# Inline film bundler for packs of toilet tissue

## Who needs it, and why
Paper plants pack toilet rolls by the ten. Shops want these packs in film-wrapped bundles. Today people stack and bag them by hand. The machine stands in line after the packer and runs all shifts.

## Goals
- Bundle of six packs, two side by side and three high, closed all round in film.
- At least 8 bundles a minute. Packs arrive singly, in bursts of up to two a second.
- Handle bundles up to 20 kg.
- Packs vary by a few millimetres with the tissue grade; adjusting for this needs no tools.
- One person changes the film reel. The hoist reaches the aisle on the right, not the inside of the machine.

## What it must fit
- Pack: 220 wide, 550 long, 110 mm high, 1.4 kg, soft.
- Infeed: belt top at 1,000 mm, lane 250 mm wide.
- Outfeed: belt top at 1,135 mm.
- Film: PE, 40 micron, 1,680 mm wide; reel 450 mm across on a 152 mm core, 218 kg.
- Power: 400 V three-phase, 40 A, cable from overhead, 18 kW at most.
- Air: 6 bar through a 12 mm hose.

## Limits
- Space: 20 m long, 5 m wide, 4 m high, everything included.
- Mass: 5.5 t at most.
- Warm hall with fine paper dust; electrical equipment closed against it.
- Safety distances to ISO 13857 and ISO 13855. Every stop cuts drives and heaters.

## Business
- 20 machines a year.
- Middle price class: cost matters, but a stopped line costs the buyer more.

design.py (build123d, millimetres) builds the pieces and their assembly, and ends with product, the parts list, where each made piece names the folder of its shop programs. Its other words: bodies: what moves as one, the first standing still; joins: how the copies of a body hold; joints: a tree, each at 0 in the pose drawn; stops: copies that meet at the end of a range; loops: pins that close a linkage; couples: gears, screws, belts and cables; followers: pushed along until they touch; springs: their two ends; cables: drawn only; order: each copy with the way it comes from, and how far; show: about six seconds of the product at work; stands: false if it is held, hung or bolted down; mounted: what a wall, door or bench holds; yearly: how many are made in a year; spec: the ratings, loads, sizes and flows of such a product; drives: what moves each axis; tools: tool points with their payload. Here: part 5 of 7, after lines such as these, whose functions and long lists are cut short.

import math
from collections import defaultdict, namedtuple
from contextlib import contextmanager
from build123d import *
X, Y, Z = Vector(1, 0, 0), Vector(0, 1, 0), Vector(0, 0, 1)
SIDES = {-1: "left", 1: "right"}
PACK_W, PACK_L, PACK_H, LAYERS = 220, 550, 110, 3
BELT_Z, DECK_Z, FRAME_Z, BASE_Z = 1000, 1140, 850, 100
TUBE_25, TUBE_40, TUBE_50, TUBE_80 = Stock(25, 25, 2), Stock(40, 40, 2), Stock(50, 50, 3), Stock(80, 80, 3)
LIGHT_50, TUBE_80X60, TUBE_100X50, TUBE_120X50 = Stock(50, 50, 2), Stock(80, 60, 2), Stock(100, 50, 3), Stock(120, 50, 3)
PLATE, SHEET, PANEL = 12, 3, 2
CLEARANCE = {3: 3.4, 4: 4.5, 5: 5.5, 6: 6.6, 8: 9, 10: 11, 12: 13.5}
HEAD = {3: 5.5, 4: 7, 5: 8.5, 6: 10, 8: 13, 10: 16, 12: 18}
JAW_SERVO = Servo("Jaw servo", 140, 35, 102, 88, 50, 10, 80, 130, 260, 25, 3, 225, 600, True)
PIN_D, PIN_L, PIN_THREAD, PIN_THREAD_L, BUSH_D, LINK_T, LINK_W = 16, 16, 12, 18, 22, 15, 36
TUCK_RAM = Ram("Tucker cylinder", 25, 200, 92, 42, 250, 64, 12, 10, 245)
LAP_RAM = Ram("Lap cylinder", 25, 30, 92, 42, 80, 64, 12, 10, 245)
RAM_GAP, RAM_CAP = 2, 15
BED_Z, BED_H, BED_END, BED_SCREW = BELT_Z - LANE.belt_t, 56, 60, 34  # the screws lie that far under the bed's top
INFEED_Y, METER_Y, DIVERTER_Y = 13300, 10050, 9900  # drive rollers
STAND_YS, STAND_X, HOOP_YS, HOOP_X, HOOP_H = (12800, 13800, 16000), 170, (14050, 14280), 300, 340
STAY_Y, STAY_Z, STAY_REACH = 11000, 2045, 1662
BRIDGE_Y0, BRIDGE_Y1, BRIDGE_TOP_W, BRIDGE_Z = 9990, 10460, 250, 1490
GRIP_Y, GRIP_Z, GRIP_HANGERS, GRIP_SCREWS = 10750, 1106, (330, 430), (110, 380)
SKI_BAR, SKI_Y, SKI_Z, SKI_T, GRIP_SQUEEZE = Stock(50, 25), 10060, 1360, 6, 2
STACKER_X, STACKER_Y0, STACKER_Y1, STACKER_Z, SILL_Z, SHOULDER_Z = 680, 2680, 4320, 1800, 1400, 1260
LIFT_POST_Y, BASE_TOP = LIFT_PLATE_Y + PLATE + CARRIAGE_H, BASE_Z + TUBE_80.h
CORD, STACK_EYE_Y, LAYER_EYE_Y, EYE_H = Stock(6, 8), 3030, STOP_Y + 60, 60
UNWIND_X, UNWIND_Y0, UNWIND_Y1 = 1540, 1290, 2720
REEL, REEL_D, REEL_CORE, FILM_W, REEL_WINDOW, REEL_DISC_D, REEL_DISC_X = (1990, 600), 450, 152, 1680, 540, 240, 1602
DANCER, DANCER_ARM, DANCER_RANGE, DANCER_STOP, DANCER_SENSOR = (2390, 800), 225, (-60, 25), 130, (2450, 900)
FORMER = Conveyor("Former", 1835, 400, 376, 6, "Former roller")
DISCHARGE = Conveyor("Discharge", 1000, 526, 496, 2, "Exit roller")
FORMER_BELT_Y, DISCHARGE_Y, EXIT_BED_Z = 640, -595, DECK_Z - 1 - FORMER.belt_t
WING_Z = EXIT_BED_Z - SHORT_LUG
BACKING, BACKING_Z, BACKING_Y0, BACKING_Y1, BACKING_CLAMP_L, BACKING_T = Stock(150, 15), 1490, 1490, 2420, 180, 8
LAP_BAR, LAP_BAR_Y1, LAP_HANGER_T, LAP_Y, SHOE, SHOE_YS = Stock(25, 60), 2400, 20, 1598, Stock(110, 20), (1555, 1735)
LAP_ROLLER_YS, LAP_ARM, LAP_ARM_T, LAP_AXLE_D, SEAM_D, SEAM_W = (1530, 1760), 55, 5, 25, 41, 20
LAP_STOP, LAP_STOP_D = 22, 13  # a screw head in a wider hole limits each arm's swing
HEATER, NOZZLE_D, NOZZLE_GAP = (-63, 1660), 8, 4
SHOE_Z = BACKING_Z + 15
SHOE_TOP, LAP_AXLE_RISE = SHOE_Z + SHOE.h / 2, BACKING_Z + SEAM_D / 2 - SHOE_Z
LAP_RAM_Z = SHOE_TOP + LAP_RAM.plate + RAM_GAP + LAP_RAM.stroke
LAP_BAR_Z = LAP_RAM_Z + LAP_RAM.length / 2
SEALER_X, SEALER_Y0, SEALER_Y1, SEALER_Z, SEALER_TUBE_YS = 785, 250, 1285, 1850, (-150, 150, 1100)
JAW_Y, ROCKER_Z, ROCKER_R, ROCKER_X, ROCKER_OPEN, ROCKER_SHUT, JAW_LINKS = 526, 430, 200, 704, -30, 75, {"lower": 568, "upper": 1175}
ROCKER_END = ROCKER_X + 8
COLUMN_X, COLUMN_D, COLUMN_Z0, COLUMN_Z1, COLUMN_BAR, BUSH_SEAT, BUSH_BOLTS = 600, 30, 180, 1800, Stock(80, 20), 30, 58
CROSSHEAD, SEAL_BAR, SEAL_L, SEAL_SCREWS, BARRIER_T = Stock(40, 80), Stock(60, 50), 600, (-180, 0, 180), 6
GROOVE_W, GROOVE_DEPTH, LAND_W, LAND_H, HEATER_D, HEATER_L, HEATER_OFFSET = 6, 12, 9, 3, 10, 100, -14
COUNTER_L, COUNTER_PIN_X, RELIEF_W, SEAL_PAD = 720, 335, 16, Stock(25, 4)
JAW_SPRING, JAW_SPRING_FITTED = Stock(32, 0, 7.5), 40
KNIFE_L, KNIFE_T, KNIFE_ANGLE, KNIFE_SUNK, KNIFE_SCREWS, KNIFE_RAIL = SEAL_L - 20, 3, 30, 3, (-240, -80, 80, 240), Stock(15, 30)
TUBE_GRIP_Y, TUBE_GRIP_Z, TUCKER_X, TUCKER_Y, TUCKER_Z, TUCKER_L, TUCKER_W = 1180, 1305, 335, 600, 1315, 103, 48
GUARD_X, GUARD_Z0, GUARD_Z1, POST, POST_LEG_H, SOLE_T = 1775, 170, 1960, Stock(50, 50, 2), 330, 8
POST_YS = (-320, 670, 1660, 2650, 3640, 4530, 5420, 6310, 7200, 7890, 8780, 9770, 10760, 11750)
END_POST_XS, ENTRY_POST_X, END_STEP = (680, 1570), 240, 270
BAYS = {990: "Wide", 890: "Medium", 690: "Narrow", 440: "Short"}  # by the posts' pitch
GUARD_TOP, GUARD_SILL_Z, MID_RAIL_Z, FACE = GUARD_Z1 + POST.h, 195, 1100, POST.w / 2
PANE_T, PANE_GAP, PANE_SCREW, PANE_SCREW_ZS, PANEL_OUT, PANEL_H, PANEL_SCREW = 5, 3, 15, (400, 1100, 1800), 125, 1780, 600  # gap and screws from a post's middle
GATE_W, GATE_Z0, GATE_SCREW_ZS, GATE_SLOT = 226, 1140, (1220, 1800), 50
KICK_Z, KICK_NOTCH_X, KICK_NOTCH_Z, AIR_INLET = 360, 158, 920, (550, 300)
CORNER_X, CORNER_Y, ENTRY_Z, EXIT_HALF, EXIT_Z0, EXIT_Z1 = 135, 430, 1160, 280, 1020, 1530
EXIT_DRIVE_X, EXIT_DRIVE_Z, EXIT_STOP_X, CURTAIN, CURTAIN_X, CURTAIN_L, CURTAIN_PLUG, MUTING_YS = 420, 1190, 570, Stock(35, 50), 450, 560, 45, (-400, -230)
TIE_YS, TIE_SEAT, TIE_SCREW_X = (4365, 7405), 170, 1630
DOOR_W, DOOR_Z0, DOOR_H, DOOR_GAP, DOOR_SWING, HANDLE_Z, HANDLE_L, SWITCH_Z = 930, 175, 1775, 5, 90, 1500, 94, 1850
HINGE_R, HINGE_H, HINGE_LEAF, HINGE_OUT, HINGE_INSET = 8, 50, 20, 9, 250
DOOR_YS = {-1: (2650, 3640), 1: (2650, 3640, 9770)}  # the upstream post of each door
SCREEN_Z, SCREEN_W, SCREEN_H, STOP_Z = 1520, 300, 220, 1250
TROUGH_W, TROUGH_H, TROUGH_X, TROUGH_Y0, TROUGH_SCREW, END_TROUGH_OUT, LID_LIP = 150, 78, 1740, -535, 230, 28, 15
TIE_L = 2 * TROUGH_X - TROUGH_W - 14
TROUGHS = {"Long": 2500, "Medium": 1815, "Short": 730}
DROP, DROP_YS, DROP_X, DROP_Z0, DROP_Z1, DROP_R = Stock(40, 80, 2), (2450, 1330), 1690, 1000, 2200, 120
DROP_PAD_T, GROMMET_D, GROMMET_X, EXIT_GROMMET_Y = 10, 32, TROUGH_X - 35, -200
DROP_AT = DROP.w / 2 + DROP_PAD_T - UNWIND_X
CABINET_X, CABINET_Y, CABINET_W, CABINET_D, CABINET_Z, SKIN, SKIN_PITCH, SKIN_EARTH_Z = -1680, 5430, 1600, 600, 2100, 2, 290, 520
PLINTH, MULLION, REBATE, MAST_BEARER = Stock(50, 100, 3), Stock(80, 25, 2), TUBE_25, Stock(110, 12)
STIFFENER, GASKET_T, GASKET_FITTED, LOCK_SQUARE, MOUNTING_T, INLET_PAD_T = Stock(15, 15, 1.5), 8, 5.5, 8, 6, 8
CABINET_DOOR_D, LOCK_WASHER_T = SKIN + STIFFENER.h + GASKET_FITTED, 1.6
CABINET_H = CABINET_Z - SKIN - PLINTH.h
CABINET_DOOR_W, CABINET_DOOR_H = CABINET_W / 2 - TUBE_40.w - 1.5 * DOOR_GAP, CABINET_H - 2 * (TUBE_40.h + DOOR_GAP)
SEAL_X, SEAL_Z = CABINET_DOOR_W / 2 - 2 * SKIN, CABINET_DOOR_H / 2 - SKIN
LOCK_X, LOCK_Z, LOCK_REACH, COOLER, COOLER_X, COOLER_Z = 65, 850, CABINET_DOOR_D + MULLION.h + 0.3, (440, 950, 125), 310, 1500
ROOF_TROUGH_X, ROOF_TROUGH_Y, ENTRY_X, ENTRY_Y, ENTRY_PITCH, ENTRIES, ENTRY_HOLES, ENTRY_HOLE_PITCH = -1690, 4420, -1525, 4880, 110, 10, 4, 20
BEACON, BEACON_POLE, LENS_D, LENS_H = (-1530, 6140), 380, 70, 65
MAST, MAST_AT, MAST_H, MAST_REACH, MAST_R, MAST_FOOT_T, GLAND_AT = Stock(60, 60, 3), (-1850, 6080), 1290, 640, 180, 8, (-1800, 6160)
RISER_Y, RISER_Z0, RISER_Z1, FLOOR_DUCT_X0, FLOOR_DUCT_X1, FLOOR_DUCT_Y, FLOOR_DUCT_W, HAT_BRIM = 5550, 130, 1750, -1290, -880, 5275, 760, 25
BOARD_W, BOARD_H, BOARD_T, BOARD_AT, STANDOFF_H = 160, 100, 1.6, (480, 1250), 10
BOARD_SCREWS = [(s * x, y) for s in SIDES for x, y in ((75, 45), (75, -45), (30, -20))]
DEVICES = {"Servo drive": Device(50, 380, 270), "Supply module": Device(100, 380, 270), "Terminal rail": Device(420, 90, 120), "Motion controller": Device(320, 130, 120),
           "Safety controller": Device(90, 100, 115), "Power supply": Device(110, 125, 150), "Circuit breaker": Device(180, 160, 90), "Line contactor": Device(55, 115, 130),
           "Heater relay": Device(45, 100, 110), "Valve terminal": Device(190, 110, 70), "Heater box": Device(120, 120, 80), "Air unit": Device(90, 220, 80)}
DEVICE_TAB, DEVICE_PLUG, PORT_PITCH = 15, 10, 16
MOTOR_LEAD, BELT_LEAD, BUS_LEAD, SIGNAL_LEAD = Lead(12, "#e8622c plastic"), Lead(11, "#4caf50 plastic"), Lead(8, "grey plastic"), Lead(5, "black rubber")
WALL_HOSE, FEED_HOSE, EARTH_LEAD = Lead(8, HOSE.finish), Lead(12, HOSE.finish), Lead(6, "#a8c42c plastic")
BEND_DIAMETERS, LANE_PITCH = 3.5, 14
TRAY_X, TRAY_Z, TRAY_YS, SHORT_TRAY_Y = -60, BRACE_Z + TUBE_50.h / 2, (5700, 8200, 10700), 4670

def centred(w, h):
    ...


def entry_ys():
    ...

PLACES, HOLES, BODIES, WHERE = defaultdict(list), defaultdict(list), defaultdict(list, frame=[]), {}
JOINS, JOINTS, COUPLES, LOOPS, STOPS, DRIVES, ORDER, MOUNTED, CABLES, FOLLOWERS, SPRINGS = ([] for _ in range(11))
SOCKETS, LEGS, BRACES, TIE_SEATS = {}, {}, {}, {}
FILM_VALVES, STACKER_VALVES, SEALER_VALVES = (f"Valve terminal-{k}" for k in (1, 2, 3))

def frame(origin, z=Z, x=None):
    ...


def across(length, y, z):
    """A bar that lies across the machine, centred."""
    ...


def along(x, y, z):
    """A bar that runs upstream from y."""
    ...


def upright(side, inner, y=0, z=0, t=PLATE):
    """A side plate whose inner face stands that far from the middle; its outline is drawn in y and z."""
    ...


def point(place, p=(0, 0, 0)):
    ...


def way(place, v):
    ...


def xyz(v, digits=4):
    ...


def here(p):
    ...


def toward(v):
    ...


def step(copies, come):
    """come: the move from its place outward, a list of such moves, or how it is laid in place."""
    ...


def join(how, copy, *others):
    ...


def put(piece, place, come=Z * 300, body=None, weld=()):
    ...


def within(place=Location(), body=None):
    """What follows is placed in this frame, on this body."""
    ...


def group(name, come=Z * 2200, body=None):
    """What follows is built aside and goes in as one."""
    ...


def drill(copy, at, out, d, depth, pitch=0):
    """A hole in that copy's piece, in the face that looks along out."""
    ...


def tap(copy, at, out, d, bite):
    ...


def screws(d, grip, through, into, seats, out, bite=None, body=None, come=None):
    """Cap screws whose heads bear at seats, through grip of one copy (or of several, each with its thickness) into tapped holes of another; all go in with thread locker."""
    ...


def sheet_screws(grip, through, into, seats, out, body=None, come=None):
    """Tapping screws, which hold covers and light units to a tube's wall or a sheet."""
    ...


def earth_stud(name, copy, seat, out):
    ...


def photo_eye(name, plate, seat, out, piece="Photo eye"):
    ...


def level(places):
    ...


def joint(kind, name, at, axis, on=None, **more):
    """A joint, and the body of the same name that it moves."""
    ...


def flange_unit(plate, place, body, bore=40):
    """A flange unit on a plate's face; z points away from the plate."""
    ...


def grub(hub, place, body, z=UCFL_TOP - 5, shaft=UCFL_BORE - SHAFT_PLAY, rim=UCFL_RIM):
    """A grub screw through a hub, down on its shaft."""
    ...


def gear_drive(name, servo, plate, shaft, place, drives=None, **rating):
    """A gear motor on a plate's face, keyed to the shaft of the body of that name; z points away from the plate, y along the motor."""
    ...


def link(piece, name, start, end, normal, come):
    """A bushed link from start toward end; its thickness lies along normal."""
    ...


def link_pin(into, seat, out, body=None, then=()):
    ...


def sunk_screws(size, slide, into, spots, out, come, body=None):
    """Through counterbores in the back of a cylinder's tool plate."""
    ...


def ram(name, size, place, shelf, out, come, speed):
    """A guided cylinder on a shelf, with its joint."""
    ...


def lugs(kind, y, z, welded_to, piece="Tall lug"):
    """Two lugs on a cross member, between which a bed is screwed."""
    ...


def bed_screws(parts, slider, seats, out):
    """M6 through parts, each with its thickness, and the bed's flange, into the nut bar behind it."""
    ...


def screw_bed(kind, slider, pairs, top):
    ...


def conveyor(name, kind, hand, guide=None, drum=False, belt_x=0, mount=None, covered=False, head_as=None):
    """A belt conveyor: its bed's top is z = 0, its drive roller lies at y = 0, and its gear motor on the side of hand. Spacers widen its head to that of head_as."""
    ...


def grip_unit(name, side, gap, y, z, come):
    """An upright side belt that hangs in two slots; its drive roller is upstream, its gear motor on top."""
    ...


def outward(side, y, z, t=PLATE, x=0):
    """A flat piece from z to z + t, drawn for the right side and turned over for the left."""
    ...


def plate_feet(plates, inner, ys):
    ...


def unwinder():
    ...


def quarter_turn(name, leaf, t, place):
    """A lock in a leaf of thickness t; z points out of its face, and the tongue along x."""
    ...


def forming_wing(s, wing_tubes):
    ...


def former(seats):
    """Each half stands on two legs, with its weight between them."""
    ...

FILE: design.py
def lap_rollers(name, shoe, y, run):
    """A seam roller on an axle between two arms, and a film roller outside each arm. They press with their own 16 N, however the backing strip lies."""
    half, pivot, axis = SHOE.w / 2 + 0.5, Vector(0, y - run * LAP_ARM, SHOE_Z), Vector(0, y, SHOE_Z + LAP_AXLE_RISE)
    with group(name, -Z * 60, name):
        axle = put("Lap axle", frame(axis - X * half, X))
        put("Seam roller", frame(axis, X), X * 130, f"{name} seam roller")
        joint("hinge", f"{name} seam roller", axis, X)
        for s, hand in SIDES.items():
            arm = put("Lap arm", frame(pivot + X * (s * (half + LAP_ARM_T / 2) - run * LAP_ARM_T / 2), X * run, Y * run), X * s * 30)
            seat = axis + X * s * (half + LAP_ARM_T)
            put("Lap roller", frame(seat + X * s * 0.5, X * s), X * s * 30, f"{name} {hand} roller")
            tap(axle, axis + X * s * half, X * s, PIN_THREAD, PIN_THREAD_L - LAP_ARM_T)
            put("Link pin", frame(seat, X * s), X * s * 40)
            joint("hinge", f"{name} {hand} roller", seat, X)
    for s in SIDES:
        link_pin(shoe, pivot + X * s * SHOE.w / 2, X * s)
        stop = screws(5, 0, (), shoe, [pivot + Vector(s * SHOE.w / 2, run * LAP_STOP)], X * s, 8)
    swing = round(2 * math.degrees(math.asin((LAP_STOP_D - HEAD[5]) / 4 / LAP_STOP)), 2)
    joint("hinge", name, pivot, X * run, range=[-swing, swing])
    STOPS.extend({"joint": name, "at": k * swing, "between": [arm, *stop]} for k in SIDES)
    FOLLOWERS.append({"joint": name, "between": [f"Seam roller-{len(PLACES['Seam roller'])}", "Backing strip-1"], "toward": -1})

def lap_sealer(hanger):
    with group("lap sealer", [Y * 10, Z * 500]):
        bar = put("Lap bar", along(0, SEALER_Y1, LAP_BAR_Z))
        x = (LAP_BAR.w + LAP_RAM.h) / 2
        slide = ram("lap sealer", LAP_RAM, frame((x, LAP_Y, LAP_RAM_Z), -Z, Y), (bar, LAP_BAR.w), LAP_RAM.stroke, X * 60, 200)
        with within(body="lap sealer"):
            shoe = put("Lap shoe", Pos(0, 0, SHOE_TOP - SHOE.h), -Z * 50)
            sunk_screws(LAP_RAM, slide, shoe, [Vector(x - 9, LAP_Y + s * 17, SHOE_TOP) for s in SIDES], Z, [Z * 27, X * 100])
            bracket, flange = put("Heater bracket", Pos(*HEATER, SHOE_TOP), -X * 100), Vector(*HEATER, SHOE_TOP + PLATE)
            screws(6, PLATE, bracket, shoe, [flange + Vector(33, s * 19) for s in SIDES], Z, 12)
            screws(4, 4, put("Air heater", Pos(flange), -X * 150), bracket, [flange + Vector(0, s * 21, 4) for s in SIDES], Z, 8)
            SOCKETS["air heater"], SOCKETS["hot air"] = ("lap sealer", flange + Vector(-15, 0, 70), -X), ("lap sealer", flange + Z * 90, Z)
            for k, (y, run) in enumerate(zip(LAP_ROLLER_YS, SIDES)):
                lap_rollers(f"lap arm {k + 1}", shoe, y, run)
    screws(10, LAP_HANGER_T, hanger, bar, [(0, SEALER_Y1 - LAP_HANGER_T, LAP_BAR_Z + s * 16) for s in SIDES], -Y, 20, come=[-Y * 120, Z * 400])
    with group("backing strip", Y * 1100):
        end = Vector(0, BACKING_Y1, BACKING_Z + BACKING_T)
        clamp = put("Backing clamp", Pos(end - Z * BACKING_T))
        web = put("Backing web", upright(1, LAP_BAR.w / 2, end.Y, end.Z, BACKING_T), weld=[clamp])
        strip = put("Backing strip", along(0, BACKING_Y0, BACKING_Z - BACKING.h / 2), -Z * 30)
        screws(8, BACKING_T, clamp, strip, [end + Vector(x, y - 60) for x, y in centred(100, 80)], Z, 12)
    screws(8, BACKING_T, web, bar, [(LAP_BAR.w / 2 + BACKING_T, BACKING_Y1 - y, LAP_BAR_Z) for y in (42, 112)], X, 16)


def sealer_frame():
    span, parts = 2 * SEALER_X, {}
    with group("sealer frame"):
        sides = {-1: put("Left sealer side", upright(-1, SEALER_X))}
        places = [*[(y, WING_Z) for y in SEALER_TUBE_YS], (SEALER_Y1 - 60, BASE_TOP + 20), (SEALER_Y1 - TUBE_50.w / 2 + 8, SEALER_Z)]
        tubes = [put("Sealer cross tube", across(span, y, z - TUBE_50.h / 2), X * 50, weld=[sides[-1]]) for y, z in places]
        bridge = put("Grip bridge", Pos(0, TUBE_GRIP_Y, TUBE_GRIP_Z + BRIDGE_Z - GRIP_Z), X * 50, weld=[sides[-1]])
        sides[1] = put("Right sealer side", upright(1, SEALER_X), X * 50, weld=[*tubes, bridge])
        parts["lugs"] = [lugs(kind, y, WING_Z, tube, "Short lug") for kind, y, tube in zip((DISCHARGE, DISCHARGE, FORMER), SEALER_TUBE_YS, tubes)]
        parts["tuckers"] = {s: put("Tucker bracket", frame((0, TUCKER_Y - TUCK_RAM.h / 2 - PLATE, TUCKER_Z), Y, X * s), Z * 700, weld=[sides[s]]) for s in SIDES}
        parts["hanger"] = put("Lap hanger", frame((0, SEALER_Y1, LAP_BAR_Z), -Y), Y * 50, weld=tubes[-1:])
        put("Sealer duct", frame((15 - SEALER_X, SEALER_Y1 + 8 + TUBE_50.w / 2, SEALER_Z - TUBE_50.h / 2), X), weld=tubes[-1:])
        earth_stud("sealer", sides[-1], (-SEALER_X - PLATE, SEALER_Y1 - 50, 420), -X)
        level(plate_feet(sides, SEALER_X, (SEALER_Y0 + 60, SEALER_Y1 - 60)))
    return sides, parts


def jaw_pins(which):
    """The rocker's pin and the crosshead's pin with the jaws open."""
    crank = Vector(0, ROCKER_R if which == "lower" else -ROCKER_R).rotate(Axis.X, ROCKER_OPEN)
    centre = Vector(0, JAW_Y, ROCKER_Z)
    return centre + crank, centre + Z * (crank.Z + math.sqrt(JAW_LINKS[which] ** 2 - crank.Y ** 2))


def heated_bar(head, under):
    """It hangs under its crosshead, in line with the links' pins."""
    face = under - Z * (BARRIER_T + SEAL_BAR.h)
    barrier = put("Heat barrier", Pos(under - Z * BARRIER_T), -Z * 60)
    bar = put("Upper seal bar", frame(face, -Z), -Z * 60)
    screws(8, CROSSHEAD.h + BARRIER_T, [(head, CROSSHEAD.h), (barrier, BARRIER_T)], bar, [under + Vector(x, 0, CROSSHEAD.h) for x in SEAL_SCREWS], Z, 14)
    for s in SIDES:
        seat = face + Vector(s * SEAL_L / 2, HEATER_OFFSET, 24)
        drill(bar, seat, X * s, HEATER_D + 0.05, HEATER_L + 2)
        tap(bar, seat, X * s, 12, 10)
        put("Jaw heater", frame(seat, X * s), X * s * (HEATER_L + 5))
        SOCKETS[f"{SIDES[s]} jaw heater"] = "upper jaw", seat + X * s * 8, X * s


def counter_bar(head, top):
    """The bars clamp the film with 640 N. Over the last 8 of the stroke this one yields, to 1920 N, and bares the knife."""
    rail = put("Knife rail", across(KNIFE_L, JAW_Y + (KNIFE_T + KNIFE_RAIL.w) / 2, top.Z + KNIFE_RAIL.h / 2))
    screws(6, CROSSHEAD.h, head, rail, [top + Vector(x, (KNIFE_T + KNIFE_RAIL.w) / 2, -CROSSHEAD.h) for x in SEAL_SCREWS], -Z, 10)
    knife = put("Knife", frame(top + Y * KNIFE_T / 2, -Y), Z * 50)
    screws(5, KNIFE_T, knife, rail, [top + Vector(x, -KNIFE_T / 2, KNIFE_RAIL.h / 2) for x in KNIFE_SCREWS], -Y, 9)
    seats, face = [top + X * s * COUNTER_PIN_X for s in SIDES], top + Z * (JAW_SPRING_FITTED + SEAL_BAR.h)
    for seat in seats:
        SPRINGS.append({"copy": put("Jaw spring", Pos(seat)), "from": ["lower jaw", xyz(seat)], "to": ["counter bar", xyz(seat + Z * JAW_SPRING_FITTED)]})
    with group("counter bar", Z * 100, "counter bar"):
        bar = put("Lower seal bar", Pos(face))
        for s in SIDES:
            for z, out in ((-LINK_T, Z), (-SEAL_BAR.h, -Z)):
                join("press", put("Link bush", Pos(face + Vector(s * COUNTER_PIN_X, 0, z)), out * 30), bar)
            pad = put("Seal pad", across(SEAL_L, JAW_Y + s * (GROOVE_W + SEAL_PAD.w) / 2, face.Z + SEAL_PAD.h / 2), Z * 30)
            join("glue", pad, bar)
    for seat in seats:
        tap(head, seat, Z, PIN_THREAD, PIN_THREAD_L)
        pin = put("Spring pin", Pos(seat), Z * 120)
    travel = KNIFE_RAIL.h - JAW_SPRING_FITTED
    joint("slide", "counter bar", face, Z, range=[travel, 0])
    STOPS.extend({"joint": "counter bar", "at": at, "between": [bar, stop]} for at, stop in ((travel, rail), (0, pin)))
    FOLLOWERS.append({"joint": "counter bar", "between": [pad, "Upper seal bar-1"], "toward": 1})


def jaw(which):
    """A crosshead on two ball bushes, with its bar."""
    name, up, z = f"{which} jaw", 1 if which == "lower" else -1, jaw_pins(which)[1].Z
    half, front = ROCKER_X - PIN_L if up > 0 else ROCKER_X + LINK_T, JAW_Y + CROSSHEAD.w / 2
    with within(body=name):
        head = put(f"{which.title()} crosshead", across(2 * half, JAW_Y, z), Y * 60)
        for s in SIDES:
            block = put("Ball bush block", frame((s * COLUMN_X, front - CROSSHEAD.w, z), Z, -X), -Y * 60)
            screws(8, CROSSHEAD.w, head, block, [(s * COLUMN_X + x, front, z + dz) for x, dz in centred(BUSH_BOLTS, BUSH_BOLTS)], Y, 14)
        (counter_bar if up > 0 else heated_bar)(head, Vector(0, JAW_Y, z + up * CROSSHEAD.h / 2))
    joint("slide", name, (0, JAW_Y, z), Z * up)
    return head, half


def end_sealer(sides):
    centre, column_y = Vector(0, JAW_Y, ROCKER_Z), JAW_Y - CROSSHEAD.w / 2 - BUSH_SEAT
    with group("rocker", -Y * 900, "jaws"):
        tube = put("Rocker tube", across(2 * ROCKER_END, JAW_Y, ROCKER_Z))
        shaft = put("Rocker drive stub", frame(centre - X * ROCKER_END, -X, Z), -X * 40, weld=[tube])
        put("Rocker bearing stub", frame(centre + X * ROCKER_END, X), X * 40, weld=[tube])
        levers = {s: put("Rocker lever", frame(centre + X * s * ROCKER_X, X * s, Y.rotate(Axis.X, ROCKER_OPEN)), X * s * 300, weld=[tube]) for s in SIDES}
    joint("hinge", "jaws", centre, X, range=[0, ROCKER_SHUT - ROCKER_OPEN])  # the stroke ends 15 degrees before dead centre, where rated torque presses with 2 kN
    seat = frame(centre + X * (SEALER_X + PLATE), X, Z)
    grub(flange_unit(sides[1], seat, "jaws", 0), seat, "jaws")
    gear_drive("jaws", JAW_SERVO, sides[-1], shaft, frame(centre - X * (SEALER_X + PLATE), -X, Z))
    with group("jaw set", Z * 1800):
        heads = {"lower": jaw("lower")}
        columns = {s: put("Jaw column", Pos(s * COLUMN_X, column_y, COLUMN_Z0), Z * 1000) for s in SIDES}
        with group("upper jaw", Z * 300):
            heads["upper"] = jaw("upper")
    for z, out, come in ((COLUMN_Z0, -Z, -Y * 500), (COLUMN_Z1, Z, Z * 100)):
        middle = Vector(0, column_y, z) + out * COLUMN_BAR.h / 2
        bar = put("Column bar", across(2 * SEALER_X, column_y, middle.Z), come)
        for s in SIDES:
            screws(10, PLATE, sides[s], bar, [middle + Vector(s * (SEALER_X + PLATE), k * 25) for k in SIDES], X * s)
            screws(10, COLUMN_BAR.h, bar, columns[s], [middle + X * s * COLUMN_X + out * COLUMN_BAR.h / 2], out, 15)
    for s, hand in SIDES.items():
        for which, (head, half) in heads.items():
            name, (low, high), out = f"{hand} {which} link", jaw_pins(which), X * s
            link(f"{which.title()} jaw link", name, low + out * (half + 0.5), high + out * (half + 0.5), out, Y * (100 if which == "lower" else -100))
            link_pin(head, high + out * half, out, f"{which} jaw")
            link_pin(levers[s], *((low + out * ROCKER_X, -out) if which == "lower" else (low + out * half, out)), "jaws")
            joint("hinge", name, low + out * half, X, "jaws")
            LOOPS.append({"between": [name, f"{which} jaw"], "at": here(high + out * half), "axis": toward(X)})


def tucker(side, bracket):
    name = f"{SIDES[side]} tucker"
    place = frame((side * (TUCKER_X + TUCK_RAM.plate + RAM_GAP), TUCKER_Y, TUCKER_Z), X * -side, Z * side)
    slide = ram(name, TUCK_RAM, place, (bracket, PLATE), 0, Z * 700, 600)
    blade = put("Tucker blade", frame((side * TUCKER_X, TUCKER_Y, TUCKER_Z), Y * side, X * -side), X * -side * 50, name)
    screws(5, SHEET, blade, slide, [(side * (TUCKER_X - SHEET), TUCKER_Y + s * 12, TUCKER_Z + 21) for s in SIDES], X * -side, 9, name)


def muting_eyes(slider):
    plate, x = put("Muting plate", upright(1, DISCHARGE.width / 2, 0, EXIT_BED_Z), X * 30), DISCHARGE.width / 2 + PLATE
    bed_screws([(plate, PLATE)], slider, [(x, y, EXIT_BED_Z - BED_SCREW) for y in MUTING_YS], X)
    for k, y in enumerate(MUTING_YS):
        photo_eye(f"muting eye {k + 1}", plate, (x, y, DECK_Z + EYE_H), X)


def wrapper():
    wing_tubes, pairs, seats = unwinder()
    for side in SIDES:
        forming_wing(side, wing_tubes)
    sides, parts = sealer_frame()
    end_sealer(sides)
    photo_eye("jaw eye", sides[-1], (-SEALER_X - PLATE, JAW_Y, DECK_Z + EYE_H), -X)
    for name, kind, y, held, come in (("discharge belt", DISCHARGE, DISCHARGE_Y, parts["lugs"][0] + parts["lugs"][1], -500), ("former belt", FORMER, FORMER_BELT_Y, parts["lugs"][2] + pairs, 800)):
        with group(f"{name} conveyor", [Z * 100, Y * come, Z * 900]), within(Pos(0, y, EXIT_BED_Z)):
            slider, _ = conveyor(name, kind, -1, head_as=DISCHARGE if kind is FORMER else None)
        screw_bed(kind, slider, held, EXIT_BED_Z)
        if kind is DISCHARGE:
            muting_eyes(slider)
    for side, hand in SIDES.items():
        tucker(side, parts["tuckers"][side])
        grip_unit(f"{hand} tube grip", side, 2 * (PACK_W - GRIP_SQUEEZE), TUBE_GRIP_Y, TUBE_GRIP_Z, [Y * 800, Z * 600])
    former(seats)
    lap_sealer(parts["hanger"])


def hang(name, leaf, post, at, zs, out, hand=1, **more):
    """Two weld-on hinges with a stop; the door opens toward out."""
    for z in zs:
        place = frame(Vector(at) + out * HINGE_OUT + Z * z, Z * hand, out.cross(Z) * hand)
        fixed, moving = put("Hinge frame leaf", place, None, "frame"), put("Hinge door leaf", place, None, name)
        step([fixed, moving], out * 30)
        join("weld", fixed, post)
        join("weld", moving, leaf)
    joint("hinge", name, place.position, Z * hand, "frame", range=[0, DOOR_SWING], **more)
    STOPS.append({"joint": name, "at": DOOR_SWING, "between": [moving, fixed]})


def door_frame(name, middle, post, mid_rail):
    t, half = TUBE_25.w, DOOR_W / 2
    with group(name, Y * 300, name):
        stiles = [put("Door stile", Pos(middle - half + t / 2, t / 2, DOOR_Z0))]
        bars = [put(piece, frame((middle, t / 2, z), X), X * 30, weld=stiles)
                for piece, z in [("Door rail", DOOR_Z0 + t / 2), ("Door rail", DOOR_Z0 + DOOR_H - t / 2)] + [("Door mid rail", MID_RAIL_Z)] * mid_rail]
        stiles.append(put("Door stile", Pos(middle + half - t / 2, t / 2, DOOR_Z0), X * 30, weld=bars))
        hang(name, stiles[0], post, (middle - half - DOOR_GAP / 2, FACE, DOOR_Z0), (HINGE_INSET, DOOR_H - HINGE_INSET), Y)
    return stiles


def door_fittings(name, middle, stiles, post):
    """Pane and handle; the door shuts against its safety switch."""
    t, stile, wall = TUBE_25.w, (DOOR_W - TUBE_25.w) / 2, middle + DOOR_W / 2 + DOOR_GAP
    with within(body=name):
        sheet = put("Door pane", frame((middle, t, DOOR_Z0 + DOOR_H / 2), Y, Z), Y * 30)
        for s, bar in zip(SIDES, stiles):
            sheet_screws(PANE_T, sheet, bar, [(middle + s * stile, t + PANE_T, z) for z in PANE_SCREW_ZS], Y)
        handle = put("Door handle", frame((middle, t + PANE_T, HANDLE_Z), Y, Z), Y * 30)
        screws(6, PANE_T, sheet, handle, [(middle, t, HANDLE_Z + k * HANDLE_L / 2) for k in SIDES], -Y)
        target = put("Door switch target", frame((middle + stile, 0, SWITCH_Z), -Y, Z), -Y * 40)
        sheet_screws(8, target, stiles[1], [(middle + stile, -8, SWITCH_Z + k * 65) for k in SIDES], -Y)
    switch = put("Door switch", frame((wall, 8.5 - FACE, SWITCH_Z), -X, Z), -Y * 30)
    sheet_screws(25, switch, post, [(wall - 25, 8.5 - FACE, SWITCH_Z + k * 30) for k in SIDES], -X)
    SOCKETS[name] = "frame", Vector(here((wall - 12.5, 8.5 - FACE, SWITCH_Z + 57))), Z
    STOPS.append({"joint": name, "at": 0, "between": [target, switch]})


def guard_section(name, header, start, us, glazed, mid_rail, doors=(), come=Y * 400, ties=(), earthed=None):
    """A length of wall, welded and sprayed before it is glazed; x runs along it and y outward. start is the header's end and its direction."""
    with group(name, come):
        top = put(header, frame((start[0], 0, GUARD_Z1 + FACE), X * start[1]))
        posts = {u: put("Guard post", Pos(u, 0, GUARD_Z0), -Z * 30, weld=[top]) for u in sorted(us)}
        for u0, u1 in (pair for pair in glazed if pair not in doors):
            for piece, z in [("sill", GUARD_SILL_Z)] + [("mid rail", MID_RAIL_Z)] * mid_rail:
                put(f"{BAYS[u1 - u0]} {piece}", frame(((u0 + u1) / 2, FACE - TUBE_40.w / 2, z), X), Y * 60, weld=(posts[u0], posts[u1]))
        for u, post in posts.items():
            leg = put("Guard leg", Pos(u, -FACE - TUBE_40.w / 2, SOLE_T), -Y * 60, weld=[post])
            MOUNTED.append(put("Guard sole", Pos(u, -FACE - TUBE_40.w / 2, 0), -Y * 100, weld=[leg]))
        for u in ties:
            TIE_SEATS[u] = put("Tie seat", frame((u, -FACE, GUARD_TOP - PLATE), Z, Y), weld=[top])
        if earthed:
            earth_stud("guard", posts[earthed], (earthed, -FACE, 500), -Y)
        leaves = {pair: f"{name} door {k + 1}" for k, pair in enumerate(doors)}
        stiles = {pair: door_frame(leaf, sum(pair) / 2, posts[pair[0]], mid_rail) for pair, leaf in leaves.items()}
        for pair in glazed:
            if pair in doors:
                door_fittings(leaves[pair], sum(pair) / 2, stiles[pair], posts[pair[1]])
                continue
            sheet = put(f"{BAYS[pair[1] - pair[0]]} pane", frame((sum(pair) / 2, FACE, (GUARD_TOP + GUARD_SILL_Z) / 2 - 12), Y, Z), Y * 30)
            for s, u in zip(SIDES, pair):
                sheet_screws(PANE_T, sheet, posts[u], [(u - s * PANE_SCREW, FACE + PANE_T, z) for z in PANE_SCREW_ZS], Y)
    return top, posts


def closed_bay(name, posts, u0, u1, stop=False, screen=False):
    """A capped sheet panel between two posts, with an emergency stop or the operator's screen."""
    middle, z = (u0 + u1) / 2, GUARD_Z0 + PANEL_H / 2
    with group(name, Y * 300):
        sheet = put("Operator panel" if screen else f"{BAYS[u1 - u0]} panel", Pos(middle, 0, z))
        put(f"{BAYS[u1 - u0]} panel cap", Pos(middle, 0, GUARD_Z0 + PANEL_H), weld=[sheet])
        if stop:
            panel_fitting(f"{name} stop", "Stop button", sheet, Vector(middle, PANEL_OUT, STOP_Z), 45)
        if screen:
            display = put("Touch screen", frame((middle, PANEL_OUT, SCREEN_Z), Y), Y * 80)
            screws(5, PANEL, sheet, display, [(middle + x, PANEL_OUT - PANEL, SCREEN_Z + dz) for x, dz in centred(SCREEN_W + 20, SCREEN_H + 20)], -Y)
            SOCKETS["screen"] = "frame", Vector(here((middle + 100, PANEL_OUT - 50, SCREEN_Z))), Vector(toward(-Y))
    for u, out in ((u0, X), (u1, -X)):
        sheet_screws(PANEL, sheet, posts[u], [Vector(u, 0, z + k * PANEL_SCREW) + out * (FACE + PANEL) for k in SIDES], out, come=[out * 15, -Y * 100])


def panel_fitting(name, piece, sheet, seat, depth):
    drill(sheet, seat, Y, 22.5, PANEL)
    put(piece, frame(seat, Y), Y * 60)
    put("Panel nut", frame(seat - Y * PANEL, -Y), -Y * 60)
    SOCKETS[name] = "frame", Vector(here(seat - Y * depth)), Vector(toward(-Y))


def light_curtain(sheet):
    """It spans the exit window, 1150 from the jaws; only a bundle that covers both muting eyes inside may pass."""
    for s, part in zip(SIDES, ("receiver", "sender")):
        seat = Vector(s * CURTAIN_X, FACE + PANEL, (EXIT_Z0 + EXIT_Z1) / 2)
        bar = put("Light curtain", frame(seat, Y, X * -s), Y * 80)
        sheet_screws(SHEET, bar, sheet, [seat + Vector(0, SHEET, k * (CURTAIN_L + DEVICE_TAB) / 2) for k in SIDES], Y)
        drill(sheet, seat, Y, 16, PANEL)
        SOCKETS[f"curtain {part}"] = "frame", Vector(here(seat - Y * CURTAIN_PLUG)), Vector(toward(-Y))


def side_guard(side):
    """One side wall; on the left the cabinet stands in it."""
    hand, posts, headers = SIDES[side], {}, {}
    middle = [("Collator", 5, 8, 4)] if side > 0 else [("Near cabinet", 5, 5, 4), ("Far cabinet", 7, 8, 7)]

    def bay(k):
        return tuple(sorted(-side * y for y in POST_YS[k:k + 2]))

    with within(frame((side * GUARD_X, 0, 0), Z, Y * -side)):
        for part, first, last, reach in [("Wrapper", 0, 4, 0), *middle, ("Infeed", 9, 13, 8)]:
            y0 = POST_YS[reach] + (FACE + 2 if reach < first else -FACE)
            ks = [] if "cabinet" in part else range(first, last)
            headers[y0], more = guard_section(f"{hand} {part.lower()} guard", f"{part} header", (-side * y0, -side), [-side * y for y in POST_YS[first:last + 1]], [bay(k) for k in ks], side > 0,
                                              [bay(k) for k in ks if POST_YS[k + 1] in DOOR_YS[side]], ties=[-side * y for y in TIE_YS if y0 < y < POST_YS[last]], earthed=POST_YS[1] if (side, first) == (-1, 0) else None)
            posts.update(more)
        closed_bay(f"{hand} stacker panel", posts, *bay(4), stop=side > 0, screen=side > 0)
        closed_bay(f"{hand} diverter panel", posts, *bay(8), stop=True)
        if side < 0:
            closed_bay("cabinet panel", posts, *bay(7))
    return headers, {-side * u: post for u, post in posts.items()}


def end_guard(end, side_posts):
    """An end wall with its two corner columns and troughs; end is 1 upstream."""
    last, name = POST_YS[-1] if end > 0 else POST_YS[0], "entry guard" if end > 0 else "exit guard"
    xs = [ENTRY_POST_X] * (end > 0) + list(END_POST_XS)
    glazed = [tuple(sorted((s * a, s * b))) for s in SIDES for a, b in zip(xs, xs[1:])]
    with within(frame((0, last + end * END_STEP, 0), Z, X * end)):
        top, posts = guard_section(name, "End header", (-xs[-1] - FACE, 1), [s * x for s in SIDES for x in xs], glazed, end > 0, come=Z * 2200)
        panels = [("Entry panel", (ENTRY_Z + 40, PANE_SCREW_ZS[2]), Y * 150), ("Lower entry panel", PANE_SCREW_ZS[:2], [Y * 100, -Z * 250, X * 2400]),
                  ("Kick panel", (GUARD_Z0 + 60, KICK_Z - 30), [Y * 100, X * 2400])] if end > 0 else [("Exit panel", PANE_SCREW_ZS, Y * 150)]
        for piece, zs, come in panels:
            sheet = put(piece, frame((0, FACE + PANEL, 0), -Y), come)
            for s in SIDES:
                sheet_screws(PANEL, sheet, posts[s * xs[0]], [(s * (xs[0] - PANE_SCREW), FACE + PANEL, z) for z in zs], Y)
        if end > 0:
            gate = put("Entry gate", frame((0, FACE, 0), -Y), -Y * 150)
            sheet_screws(PANEL, gate, "Entry panel-1", [(0, FACE - PANEL, z) for z in GATE_SCREW_ZS], -Y)
        else:
            panel_fitting("air inlet", "Air inlet", sheet, Vector(AIR_INLET[0], FACE + PANEL, AIR_INLET[1]), 20)
            panel_fitting("exit button", "Stop button", sheet, Vector(-EXIT_STOP_X, FACE + PANEL, STOP_Z), 45)
            light_curtain(sheet)
        for s in SIDES:
            origin, z = Vector(s * GUARD_X, -END_STEP), GUARD_Z0 + PANEL_H / 2
            with group(f"{name} corner {SIDES[s]}", (X * s + Y) * 300):
                column = put("Corner column", frame(origin + Z * z, Z * s, X * s))
                put("Corner cap", outward(s, -END_STEP, GUARD_Z0 + PANEL_H, PANEL, GUARD_X), weld=[column])
            for post, at, out in ((side_posts[s * end][last], origin, Y), (posts[s * xs[-1]], X * s * xs[-1], X * s)):
                sheet_screws(PANEL, column, post, [at + out * (FACE + PANEL) + Z * (z + k * PANEL_SCREW) for k in SIDES], out, come=[out * 15, (out - X * s - Y) * 300])
            lay_trough("Medium", Vector(s * TROUGHS["Medium"] / 2, END_TROUGH_OUT, GUARD_TOP), X, -Y * END_TROUGH_OUT, lambda _: top)


def lay_trough(size, middle, run, aside, bearer, lid=True):
    """A trough, screwed down at both ends to what bearer finds there."""
    copy = put(f"{size} trough", frame(middle, run, Z.cross(run)), Z * 100)
    for k in SIDES:
        seat = middle + aside + run * k * (TROUGHS[size] / 2 - TROUGH_SCREW) + Z * SHEET
        sheet_screws(SHEET, copy, bearer(seat.Y), [seat], Z)
    if lid:
        cover(size, middle, run, [copy])
    return copy


def cover(size, middle, run, troughs):
    join("rests", put(f"{size} lid", frame(middle + Z * (TROUGH_H + SHEET), run, run.cross(Z)), Z * 50), *troughs)


def guard_sockets():
    return [socket for name, socket in SOCKETS.items() if "guard door" in name or name.endswith(("stop", "screen"))]


def grommets(troughs):
    """Cables enter the side troughs from the cross ties, and from the switches and the screen under them."""
    spots = [(Vector(s * (TROUGH_X - TROUGH_W / 2), y, GUARD_TOP + TUBE_100X50.h / 2), X * -s) for s in SIDES for y in TIE_YS]
    spots += [(Vector(math.copysign(GROMMET_X, at.X), at.Y, GUARD_TOP), -Z) for _, at, _ in guard_sockets()] + [(Vector(-GROMMET_X, EXIT_GROMMET_Y, GUARD_TOP), -Z)]
    for at, out in spots:
        row = troughs[1 if at.X > 0 else -1]
        duct = row[max(y0 for y0 in row if y0 < at.Y)]
        drill(duct, at, out, GROMMET_D, SHEET)
        join("snap", put("Trough grommet", frame(at, out), out * 40), duct)


def guard():
    """Returns the side troughs by side and by the y at which each begins."""
    walls, troughs = {s: side_guard(s) for s in SIDES}, {s: {} for s in SIDES}
    long, medium, short = TROUGHS.values()
    for end in SIDES:
        end_guard(end, {s: walls[s][1] for s in SIDES})
    for s in SIDES:
        def header_at(y, headers=walls[s][0]):
            return headers[max(y0 for y0 in headers if y0 < y)]

        for k in range(5):
            size, y = ("Short", TROUGH_Y0 + 3 * long - short) if (s, k) == (-1, 2) else ("Long", TROUGH_Y0 + k * long)
            troughs[s][y] = lay_trough(size, Vector(s * TROUGH_X, y + TROUGHS[size] / 2, GUARD_TOP), Y * s, X * s * (GUARD_X - TROUGH_X), header_at, s > 0 or k > 1)
    near = list(troughs[-1].values())
    for size, y, under in (("Medium", DROP_YS[1] + 30 - medium / 2, near[:1]), ("Short", DROP_YS[1] + 150 + short / 2, near[:2]), ("Medium", DROP_YS[0] - 65 + medium / 2, near[1:2])):
        cover(size, Vector(-TROUGH_X, y, GUARD_TOP), Y, under)
    grommets(troughs)
    for y in TIE_YS:
        tie = put("Cross tie", across(TIE_L, y, GUARD_TOP + TUBE_100X50.h / 2))
        for s in SIDES:
            under = Vector(s * TIE_SCREW_X, y + 30, GUARD_TOP), Vector(s * TIE_SCREW_X, y - 30, GUARD_TOP)
            for at in under:
                drill(tie, at + Z * TUBE_100X50.h, Z, HEAD[8] + 2, TUBE_100X50.wall)
                drill(tie, at, -Z, CLEARANCE[8], TUBE_100X50.wall)
            screws(8, TUBE_100X50.wall, (), TIE_SEATS[-s * y], [at + Z * TUBE_100X50.wall for at in under], Z, come=Z * 70)
    for k, s in enumerate(SIDES):
        sheet_screws(SHEET, f"Stay tab-{k + 1}", troughs[s][max(troughs[s])], [(s * STAY_REACH, STAY_Y + n * 28, STAY_Z + 10) for n in SIDES], X * -s)
    for y in DROP_YS:
        with group(f"drop duct at {y}", Z * 1300):
            pad = put("Duct pad", frame((-UNWIND_X, y, DROP_Z0), X))
            put("Drop duct", Pos(DROP_AT, y, DROP_Z0), X * 30, weld=[pad])
        screws(8, PLATE, "Left unwinder side-1", pad, [(-UNWIND_X - PLATE, y + k * 22, DROP_Z0 + 27) for k in SIDES], -X, come=[-X * 40, Y * 150, Z * 1400])
    return troughs


def mount_device(piece, plate, place, **how):
    with within(place):
        screws(5, SHEET, put(piece, Pos(), Z * 40), plate, [(0, s * (DEVICES[piece].h + DEVICE_TAB) / 2, SHEET) for s in SIDES], Z, **how)


def cabinet_frame():
    """Plinth and frame, welded as one; x runs along the cabinet, and the doors face +y."""
    t, x, y, posts = TUBE_40.w, (CABINET_W - TUBE_40.w) / 2, (CABINET_D - TUBE_40.w) / 2, {}
    sills = {s: put("Long plinth tube", across(CABINET_W, s * (CABINET_D - PLINTH.w) / 2, PLINTH.h / 2), None) for s in SIDES}
    for s in SIDES:
        put("Short plinth tube", along(s * (CABINET_W - PLINTH.w) / 2, PLINTH.w - CABINET_D / 2, PLINTH.h / 2), weld=sills.values())
        if s < 0:
            step(list(sills.values()), Z * 150)
    MOUNTED.extend(sills.values())
    with group("cabinet frame", Z * 100):
        levels, rails, rebate = (PLINTH.h + t / 2, PLINTH.h + CABINET_H - t / 2), {}, CABINET_D / 2 - CABINET_DOOR_D - MULLION.h / 2
        for s in SIDES:
            posts[-1, s] = put("Cabinet post", Pos(-x, s * y, PLINTH.h), -X * 50)
            rails[s] = [put("Long cabinet rail", across(2 * x - t, s * y, z), X * 50, weld=[posts[-1, s]]) for z in levels]
            posts[1, s] = put("Cabinet post", Pos(x, s * y, PLINTH.h), X * 50, weld=rails[s])
            join("weld", sills[s], posts[-1, s], posts[1, s])
            if s < 0:
                ends = {k: [put("Short cabinet rail", along(k * x, t / 2 - y, z), Y * 50, weld=[posts[k, s]]) for z in levels] for k in SIDES}
        mullion = put("Cabinet mullion", Pos(0, rebate, PLINTH.h + t), Y * 60, weld=rails[1])
        for k in SIDES:
            join("weld", posts[k, 1], *ends[k])
            stile = put("Rebate stile", Pos(k * (x - (t + REBATE.w) / 2), rebate, PLINTH.h + t), Y * 60, weld=[posts[k, 1]])
            for n, rail, z in zip(SIDES, rails[1], levels):
                put("Rebate rail", frame((k * MULLION.w / 2, rebate, z - n * (t + REBATE.h) / 2), X * k), Y * 60, weld=[rail, stile, mullion])
        put("Cabinet floor", Pos(0, 0, levels[0]), -Z * 60, weld=[rails[s][0] for s in SIDES])
        bearer = put("Mast bearer", along(MAST_AT[1] - CABINET_Y, t / 2 - y, CABINET_Z - SKIN - MAST_BEARER.h / 2), weld=[rails[s][1] for s in SIDES])
        earth_stud("cabinet", posts[-1, -1], (-x, t / 2 - y, 450), Y)
    return posts, rails, mullion, bearer


def cabinet_door(side, post, mullion):
    name, front, z = "cooler door" if side > 0 else "cabinet door", CABINET_D / 2, PLINTH.h + CABINET_H / 2
    lock, seat, middle = f"{name} lock", Vector(side * LOCK_X, front, LOCK_Z), side * (CABINET_DOOR_W + DOOR_GAP) / 2
    with group(name, Y * 300, name):
        leaf = put(name.capitalize(), frame((middle, front, z), Z, -X))
        hang(name, leaf, post, (2 * middle, front, z), (-700, 700), Y, -side, after={lock: 90})
        centre = Vector(middle, front - SKIN - STIFFENER.h / 2, z)
        bars = [put(piece, frame(centre + out * s * (reach - STIFFENER.w / 2), run), -Y * 40, weld=[leaf])
                for piece, out, reach, run in (("Upright stiffener", X, SEAL_X, Z), ("Cross stiffener", Z, SEAL_Z, X)) for s in SIDES]
        earth_stud(name, bars[side > 0], (middle + side * (SEAL_X - STIFFENER.w), centre.Y, 650), X * -side)
    with within(body=name):
        # The strip is laid from its roll round the sprayed and open door
        join("glue", put("Door gasket", frame(centre - Y * STIFFENER.h / 2, -Y), "wound"), *bars)
        quarter_turn(lock, leaf, SKIN, frame(seat, Y, X * -side))
        if side > 0:
            cooler = put("Cabinet cooler", frame((COOLER_X, front, COOLER_Z), Y), Y * 30)
            screws(8, SKIN, leaf, cooler, [(COOLER_X + x, front - SKIN, COOLER_Z + dz) for x, dz in centred(COOLER[0] - 60, COOLER[1] - 60)], -Y, come=-Y * 80)
            for k in SIDES:
                drill(leaf, (COOLER_X, front, COOLER_Z + k * 280), Y, 240, SKIN)
            SOCKETS["cooler"] = name, Vector(here((COOLER_X, front, COOLER_Z - 280))), Vector(toward(-Y))
    STOPS.append({"joint": name, "at": 0, "between": [leaf, mullion]})

def switchgear(plate, face):
    """The drives along the top of the mounting plate, the controls under them, the mains gear at the bottom."""
    rows = ((1680, [("Servo drive", -130 + 60 * k) for k in range(9)] + [("Supply module", 440)]), (1825, [("Terminal rail", -450)]),
            (1250, [("Safety controller", -450), ("Motion controller", -100), ("Power supply", 250)]),
            (900, [("Heater relay", -520 + 70 * k) for k in range(3)] + [("Line contactor", 200), ("Line contactor", 300), ("Circuit breaker", 500)]))
    for z, row in rows:
        for piece, x in row:
            mount_device(piece, plate, frame((x, face, z), Y, -X))
    with within(frame((BOARD_AT[0], face, BOARD_AT[1]), Y, -X)):
        spacers = {}
        for x, y in BOARD_SCREWS:
            tap(plate, (x, y, 0), Z, 3, 5)
            spacers[x, y] = put("Board spacer", Pos(x, y, 0), Z * 20)
        board = put("Fuse board", Pos(0, 0, STANDOFF_H), Z * 30)
        for (x, y), spacer in spacers.items():
            screws(3, BOARD_T, board, spacer, [(x, y, STANDOFF_H + BOARD_T)], Z)


def roof_fittings(roof):
    top = Z * CABINET_Z
    for k in range(ENTRIES):
        centre = Vector(ENTRY_X, ENTRY_Y + k * ENTRY_PITCH, CABINET_Z)
        entry = put("Cable entry", Pos(centre), Z * 30)
        sheet_screws(10, entry, roof, [centre + Vector(s * 28, 0, 10) for s in SIDES], Z)
        for y in entry_ys()[k * ENTRY_HOLES:(k + 1) * ENTRY_HOLES]:
            drill(entry, top + Vector(ENTRY_X, y, 10), Z, 12.6, 10 + 2 * SHEET)
            drill(roof, top + Vector(ENTRY_X, y), Z, 16, SKIN)
    foot_at = top + Vector(*BEACON)
    tower = [put("Beacon pole", Pos(foot_at), None)]
    tower += [put(piece, Pos(foot_at + Z * (BEACON_POLE + k * LENS_H)), None) for k, piece in enumerate(("Blue lens", "Amber lens", "Green lens", "Red lens", "Beacon sounder"))]
    step(tower, Z * 30)
    sheet_screws(5, tower[0], roof, [foot_at + Vector(s * 27, 0, 5) for s in SIDES], Z)
    drill(roof, foot_at, Z, 16, SKIN)
    drill(roof, top + Vector(*GLAND_AT), Z, 32.5, SKIN)
    put("Supply gland", Pos(top + Vector(*GLAND_AT)), Z * 30)
    put("Gland nut", frame(top + Vector(*GLAND_AT, -SKIN), -Z), -Z * 30)
    middle = top + Vector(ROOF_TROUGH_X, ROOF_TROUGH_Y + TROUGHS["Medium"] / 2)
    duct = put("Roof trough", along(*middle))
    sheet_screws(SHEET, duct, roof, [middle + Vector(0, s * 560, SHEET) for s in SIDES], Z)
    cover("Medium", middle, Y, [duct])


def supply_mast(roof, bearer):
    mast_at = Vector(*MAST_AT, CABINET_Z)
    with group("supply mast", Z * 50):
        sole = put("Mast foot", Pos(mast_at))
        mast = put("Supply mast", Pos(mast_at + Z * MAST_FOOT_T), weld=[sole])
        inlet_at = mast_at + Vector(80 - MAST_REACH, 0, MAST_FOOT_T + MAST_H + MAST.h / 2 + INLET_PAD_T)
        pad = put("Inlet pad", Pos(inlet_at - Z * INLET_PAD_T), weld=[mast])
        screws(5, 6, put("Supply inlet", Pos(inlet_at)), pad, [inlet_at + Vector(s * 64, 0, 6) for s in SIDES], Z)
        SOCKETS["supply"] = "frame", inlet_at + Vector(50, 0, 24), X
    screws(8, MAST_FOOT_T + SKIN, [(sole, MAST_FOOT_T), (roof, SKIN)], bearer, [mast_at + Vector(x, y, MAST_FOOT_T) for x, y in centred(100, 80)], Z)


def cabinet():
    t, x, y, z = TUBE_40.w, CABINET_W / 2, CABINET_D / 2, PLINTH.h + CABINET_H / 2
    place = frame((CABINET_X, CABINET_Y, 0), Z, Y)
    with within(place):
        posts, rails, mullion, bearer = cabinet_frame()
        for s in SIDES:
            cabinet_door(s, posts[s, 1], mullion)
        with group("switchgear", X * CABINET_W):
            plate = put("Mounting plate", frame((0, t - y, 1300), Y))
            switchgear(plate, t - y + MOUNTING_T)
        for s in SIDES:
            sheet_screws(MOUNTING_T, plate, posts[s, -1], [(s * (x - t / 2), t - y + MOUNTING_T, level_z) for level_z in (650, 1300, 1950)], Y)
        # Back, sides and roof are bedded on a bead of sealant
        rows, spots = [z + k * SKIN_PITCH for k in range(-3, 4)], [k * SKIN_PITCH / 2 for k in range(-5, 6, 2)]
        with group("cabinet back", -Y * 60):
            back = put("Cabinet back", frame((0, -y, z), -Y, Z))
            earth_stud("cabinet back", back, (80 - x, -y, SKIN_EARTH_Z), Y)
        for n, rail in zip(SIDES, rails[-1]):
            sheet_screws(SKIN, back, rail, [(at, -y - SKIN, z + n * (CABINET_H - t) / 2) for at in spots[1:-1]], -Y)
        for s, hand in SIDES.items():
            with group(f"{hand} cabinet side", X * s * 60):
                wall = put("Cabinet switch side" if s > 0 else "Cabinet side", frame((s * x, 0, z), X * s))
                earth_stud(f"{hand} cabinet side", wall, (s * x, 0, SKIN_EARTH_Z), X * -s)
            sheet_screws(SKIN, back, posts[s, -1], [(s * (x - t / 2), -y - SKIN, row) for row in rows], -Y)
            for k in SIDES:
                sheet_screws(SKIN, wall, posts[s, k], [(s * (x + SKIN), k * (y - t / 2), row) for row in rows], X * s)
        seat = Vector(x + SKIN, y - 110, 1500)
        drill(wall, seat, X, 61, SKIN)
        sheet_screws(6, put("Main switch", frame(seat, X), X * 100), wall, [seat + Vector(6, k * 34, k * 34) for k in SIDES], X)
        SOCKETS["main switch"] = "frame", Vector(here(seat - X * 75)), Vector(toward(-X))
        with group("cabinet roof", Z * 50):
            roof = put("Cabinet roof", Pos(0, 0, CABINET_Z - SKIN))
            earth_stud("cabinet roof", roof, (120 - x, 160, CABINET_Z - SKIN), -Z)
            with within(place.inverse()):
                roof_fittings(roof)
        for s in SIDES:
            sheet_screws(SKIN, roof, rails[s][1], [(k * spots[-1], s * (y - t / 2), CABINET_Z) for k in SIDES], Z)
    supply_mast(roof, bearer)
    skin = CABINET_X + y + SKIN
    riser = put("Riser duct", frame((skin, RISER_Y, RISER_Z0), Z, -Y), X * 30)
    sheet_screws(SKIN, riser, back, [(skin + SKIN, RISER_Y + dy, (RISER_Z0 + RISER_Z1) / 2 + dz) for dy, dz in centred(TROUGH_W + HAT_BRIM + 6, 1400)], X)


def lead(kind, start, via, end, reach=None):
    """A cable from socket to socket over corners; a corner may carry its own bend radius or the body that it rides on."""
    usual = BEND_DIAMETERS * kind.d
    reach = reach or usual + 10
    nodes = [(start[1], 0, start[0]), (start[1] + start[2] * reach, usual, start[0])]
    for corner in via:
        x, y, z, *more = corner
        at = Vector(*[last if now is None else now for now, last in zip((x, y, z), nodes[-1][0])])
        nodes.append((at, next((m for m in more if not isinstance(m, str)), usual), next((m for m in more if isinstance(m, str)), "frame")))
    nodes += [(end[1] + end[2] * reach, usual, end[0]), (end[1], 0, end[0])]
    nodes = [node for node, last in zip(nodes, [None, *nodes]) if not last or (node[0] - last[0]).length > 0.5]
    through = [[start[0], xyz(start[1], 2), xyz(start[2])]]
    for (last, *_), (at, r, body), (after, *_) in zip(nodes, nodes[1:], nodes[2:]):
        a, b = (at - last).normalized(), (after - at).normalized()
        setback = r * math.tan(math.radians(a.get_angle(b)) / 2)
        if setback > 0.05:
            through += [[body, xyz(at - a * setback, 2), xyz(a)], [body, xyz(at + b * setback, 2), xyz(b)]]
    CABLES.append({"d": kind.d, "finish": kind.finish, "through": [*through, [end[0], xyz(end[1], 2), xyz(-end[2])]]})


def port(copy, k=0):
    """The plug that lies k pitches from the middle of a unit's front."""
    depth = DEVICES[copy.rpartition("-")[0]].d + DEVICE_PLUG
    return "frame", point(WHERE[copy], (k * PORT_PITCH, 0, depth)), way(WHERE[copy], Z)


def before(end, run):
    return end[1] + end[2] * run


class Roof:
    """Hands out the drives and terminals under the roof's cable entries."""

    def __init__(self):
        self.drives = [(f"Servo drive-{k + 1}", s * 12) for k in range(9) for s in (1, -1)]
        self.terminals = [("Terminal rail-1", 195 - 17 * k) for k in range(23)]

    def connect(self, kind, start, via, y):
        copy, x = (self.drives if kind in (MOTOR_LEAD, BELT_LEAD) else self.terminals).pop(0)
        top = point(WHERE[copy], (x, DEVICES[copy.rpartition("-")[0]].h / 2, 0))
        lead(kind, start, [*via, (ENTRY_X, y, None), (None, None, CABINET_Z - 70)], ("frame", Vector(ENTRY_X, top.Y, top.Z), Z))


def field_units():
    for piece, y0 in [("Short", SHORT_TRAY_Y)] + [("Long", y) for y in TRAY_YS]:
        tray = put(f"{piece} tray", along(TRAY_X, y0 + TROUGHS[piece] / 2, TRAY_Z), Y * 12000)
        for y, brace in BRACES.items():
            if y0 < y < y0 + TROUGHS[piece]:
                sheet_screws(SHEET, tray, brace, [(TRAY_X + s * 58, y, TRAY_Z + SHEET) for s in SIDES], Z, come=Z * 70)
    for piece, plate, inner, y, z in (("Valve terminal", "Left stacker side-1", STACKER_X, 3550, 480), ("Valve terminal", "Left sealer side-1", SEALER_X, 900, 960),
                                      ("Heater box", "Left sealer side-1", SEALER_X, 640, 1740), ("Air unit", "Left sealer side-1", SEALER_X, 1235, 600)):
        mount_device(piece, plate, frame((-inner - PLATE, y, z), -X, -Y), bite=8, come=[Z * 200, Y * 2000])


def trough_cables(roof, troughs):
    """What reaches the cabinet through the troughs on the guard."""
    ys, lanes = iter(entry_ys()), iter(range(22))

    def home(kind, start, via, join_y=None):
        k, y = next(lanes), next(ys)
        dx, dz = (k // 2 - 4.8) * (LANE_PITCH - 1), 16 + k % 2 * LANE_PITCH
        along_trough = [(dx - TROUGH_X, join_y, GUARD_TOP + dz), (None, ROOF_TROUGH_Y - 190, None)] if join_y else []
        roof.connect(kind, start, [*via, *along_trough, (ROOF_TROUGH_X + dx, ROOF_TROUGH_Y - 50, CABINET_Z + dz + 20), (None, y, CABINET_Z + 54)], y)

    def up_duct(duct, k):
        dx, y, gap = 9 - k // 4 * 16, DROP_YS[duct] + (k % 4 - 1.5) * LANE_PITCH, DROP_YS[duct] + (120 if duct else -140)
        x = DROP_AT + dx
        return [(x, y, None), (x, y, DROP_Z1 + dx, DROP_R + dx), (-TROUGH_X - 10, y, None), (None, gap, None)], gap

    for k, (start, kind) in enumerate(((SOCKETS["film feed"], MOTOR_LEAD), (port(FILM_VALVES, -5), BUS_LEAD))):  # in through the reel's notch and over the dancer's pivot, out of its swing
        ((x, y, _), *duct), gap = up_duct(0, k + 1)
        inside = [(None, None, DANCER[1] + 60 - 20 * k), (None, REEL[0] + 220 - 20 * k, None), (x + 25, None, None), (None, y, None), (x, y, DROP_Z0 - 20)]
        home(kind, start, [*inside, *duct], gap)
    low, outside = 260, -SEALER_X - 70
    runs = [(BELT_LEAD, SOCKETS["discharge belt"], [(None, None, low)]), (BELT_LEAD, SOCKETS["former belt"], [(None, None, low + 15)]), (MOTOR_LEAD, SOCKETS["jaws"], [(None, None, low)]),
            (BELT_LEAD, SOCKETS["left tube grip"], [(outside, 1130, None), (None, None, low + 30)]), (BELT_LEAD, SOCKETS["right tube grip"], [(None, None, 1580), (outside - 15, 1150, None), (None, None, low + 45)]),
            (BUS_LEAD, port(SEALER_VALVES, -5), [(None, None, low + 60)]), (BUS_LEAD, port("Heater box-1", -3), [(None, 1100, None), (None, None, low + 75)]),
            (EARTH_LEAD, SOCKETS["sealer earth"], [(None, None, low + 90)])]
    for k, (kind, start, via) in enumerate(runs):
        duct, gap = up_duct(1, k)
        home(kind, start, [*via, (None, duct[0][1], None), *duct], gap)

    z = GUARD_TOP + TUBE_100X50.h / 2
    for k, name in enumerate(("exit button", "curtain receiver", "curtain sender")):
        y = EXIT_GROMMET_Y + (k - 1) * 6
        home(SIGNAL_LEAD, SOCKETS[name], [(None, None, GUARD_Z1 - 20 - 8 * k), (-END_POST_XS[1], None, None), (None, y, None), (-GROMMET_X, None, None), (None, None, z)], y + 150)
    for k, start in enumerate(guard_sockets()):
        side, y, dy, dz = int(math.copysign(1, start[1].X)), start[1].Y, (k % 3 - 1) * 6, (k // 3 - 1) * 6
        via = [(side * GROMMET_X, None, None), (None, None, z + dz)]
        if side < 0 and y < CABINET_Y:
            home(SIGNAL_LEAD, start, via, y + 150)
        else:
            crossing = [(None, TIE_YS[1], None), (GROMMET_X - 10, None, None)] * (side < 0)
            home(SIGNAL_LEAD, start, [*via, *crossing, (None, TIE_YS[0] + dy, None), (-GROMMET_X, None, None), (None, None, CABINET_Z)])


def floor_cables(roof):
    """What reaches the cabinet along the trays under the machine, through the floor duct and up the riser."""
    over, outside = TRAY_Z + 120, -STACKER_X - 200
    rise = [(None, None, over)]
    upstream = [(BELT_LEAD, "infeed belt", [(None, None, over), (None, 13100, None)]), (BELT_LEAD, "metering belt", rise),
                *[(BELT_LEAD, f"{hand} metering grip", [(None, GRIP_Y + 130, None), (None, None, over)]) for hand in SIDES.values()],
                (BELT_LEAD, "diverter belt", [(None, DIVERTER_Y + 50, None, "swing"), (None, None, 560, "swing"), (-400, 10150, None), (None, None, over)]), (MOTOR_LEAD, "swing crank", rise),
                (SIGNAL_LEAD, "queue eye", rise), (EARTH_LEAD, "infeed earth", rise), (EARTH_LEAD, "collator earth", rise),
                (SIGNAL_LEAD, "metering belt station", rise), (SIGNAL_LEAD, "infeed belt station", [(None, None, FRAME_Z + 30), (None, STAND_YS[0] + 60, None), *rise])]
    downstream = [(BELT_LEAD, "layer transfer", rise), (BELT_LEAD, "deck cords", [(None, None, over - 30)]), (MOTOR_LEAD, "collator belt", [(None, None, over + 20)]),
                  (MOTOR_LEAD, "lift pinion", [(None, None, over)]), (MOTOR_LEAD, "pusher pinion", [(None, 4200, None), (outside + 140, None, None), (None, 4050, None), (None, None, over + 40)]),
                  (BUS_LEAD, "stacker valves", [(None, None, over - 60)]), (EARTH_LEAD, "stacker earth", [(None, SOCKETS["lift pinion"][1].Y, over - 45)])]
    SOCKETS["stacker valves"] = port(STACKER_VALVES, -5)
    runs = [(kind, name, [*via, (TRAY_X + (k - 4.8) * MOTOR_LEAD.d, None, None), (None, None, TRAY_Z + 14)]) for k, (kind, name, via) in enumerate(upstream)]
    runs += [(kind, name, [*via, (None, SOCKETS["lift pinion"][1].Y, None), (TRAY_X + (k - 3) * LANE_PITCH, None, TRAY_Z + 12)]) for k, (kind, name, via) in enumerate(downstream)]
    runs.sort(key=lambda run: run[0] != BELT_LEAD)
    for k, ((kind, name, via), y) in enumerate(zip(runs, entry_ys()[-len(runs):])):
        row, lane = k % 2 * LANE_PITCH, RISER_Y + (k // 2 - 4) * LANE_PITCH
        roof.connect(kind, SOCKETS[name], [*via, (None, lane, None), (None, None, 30 - row), (CABINET_X + CABINET_D / 2 + 22 + row, None, None), (None, None, CABINET_Z + 130 + row, 70)], y)
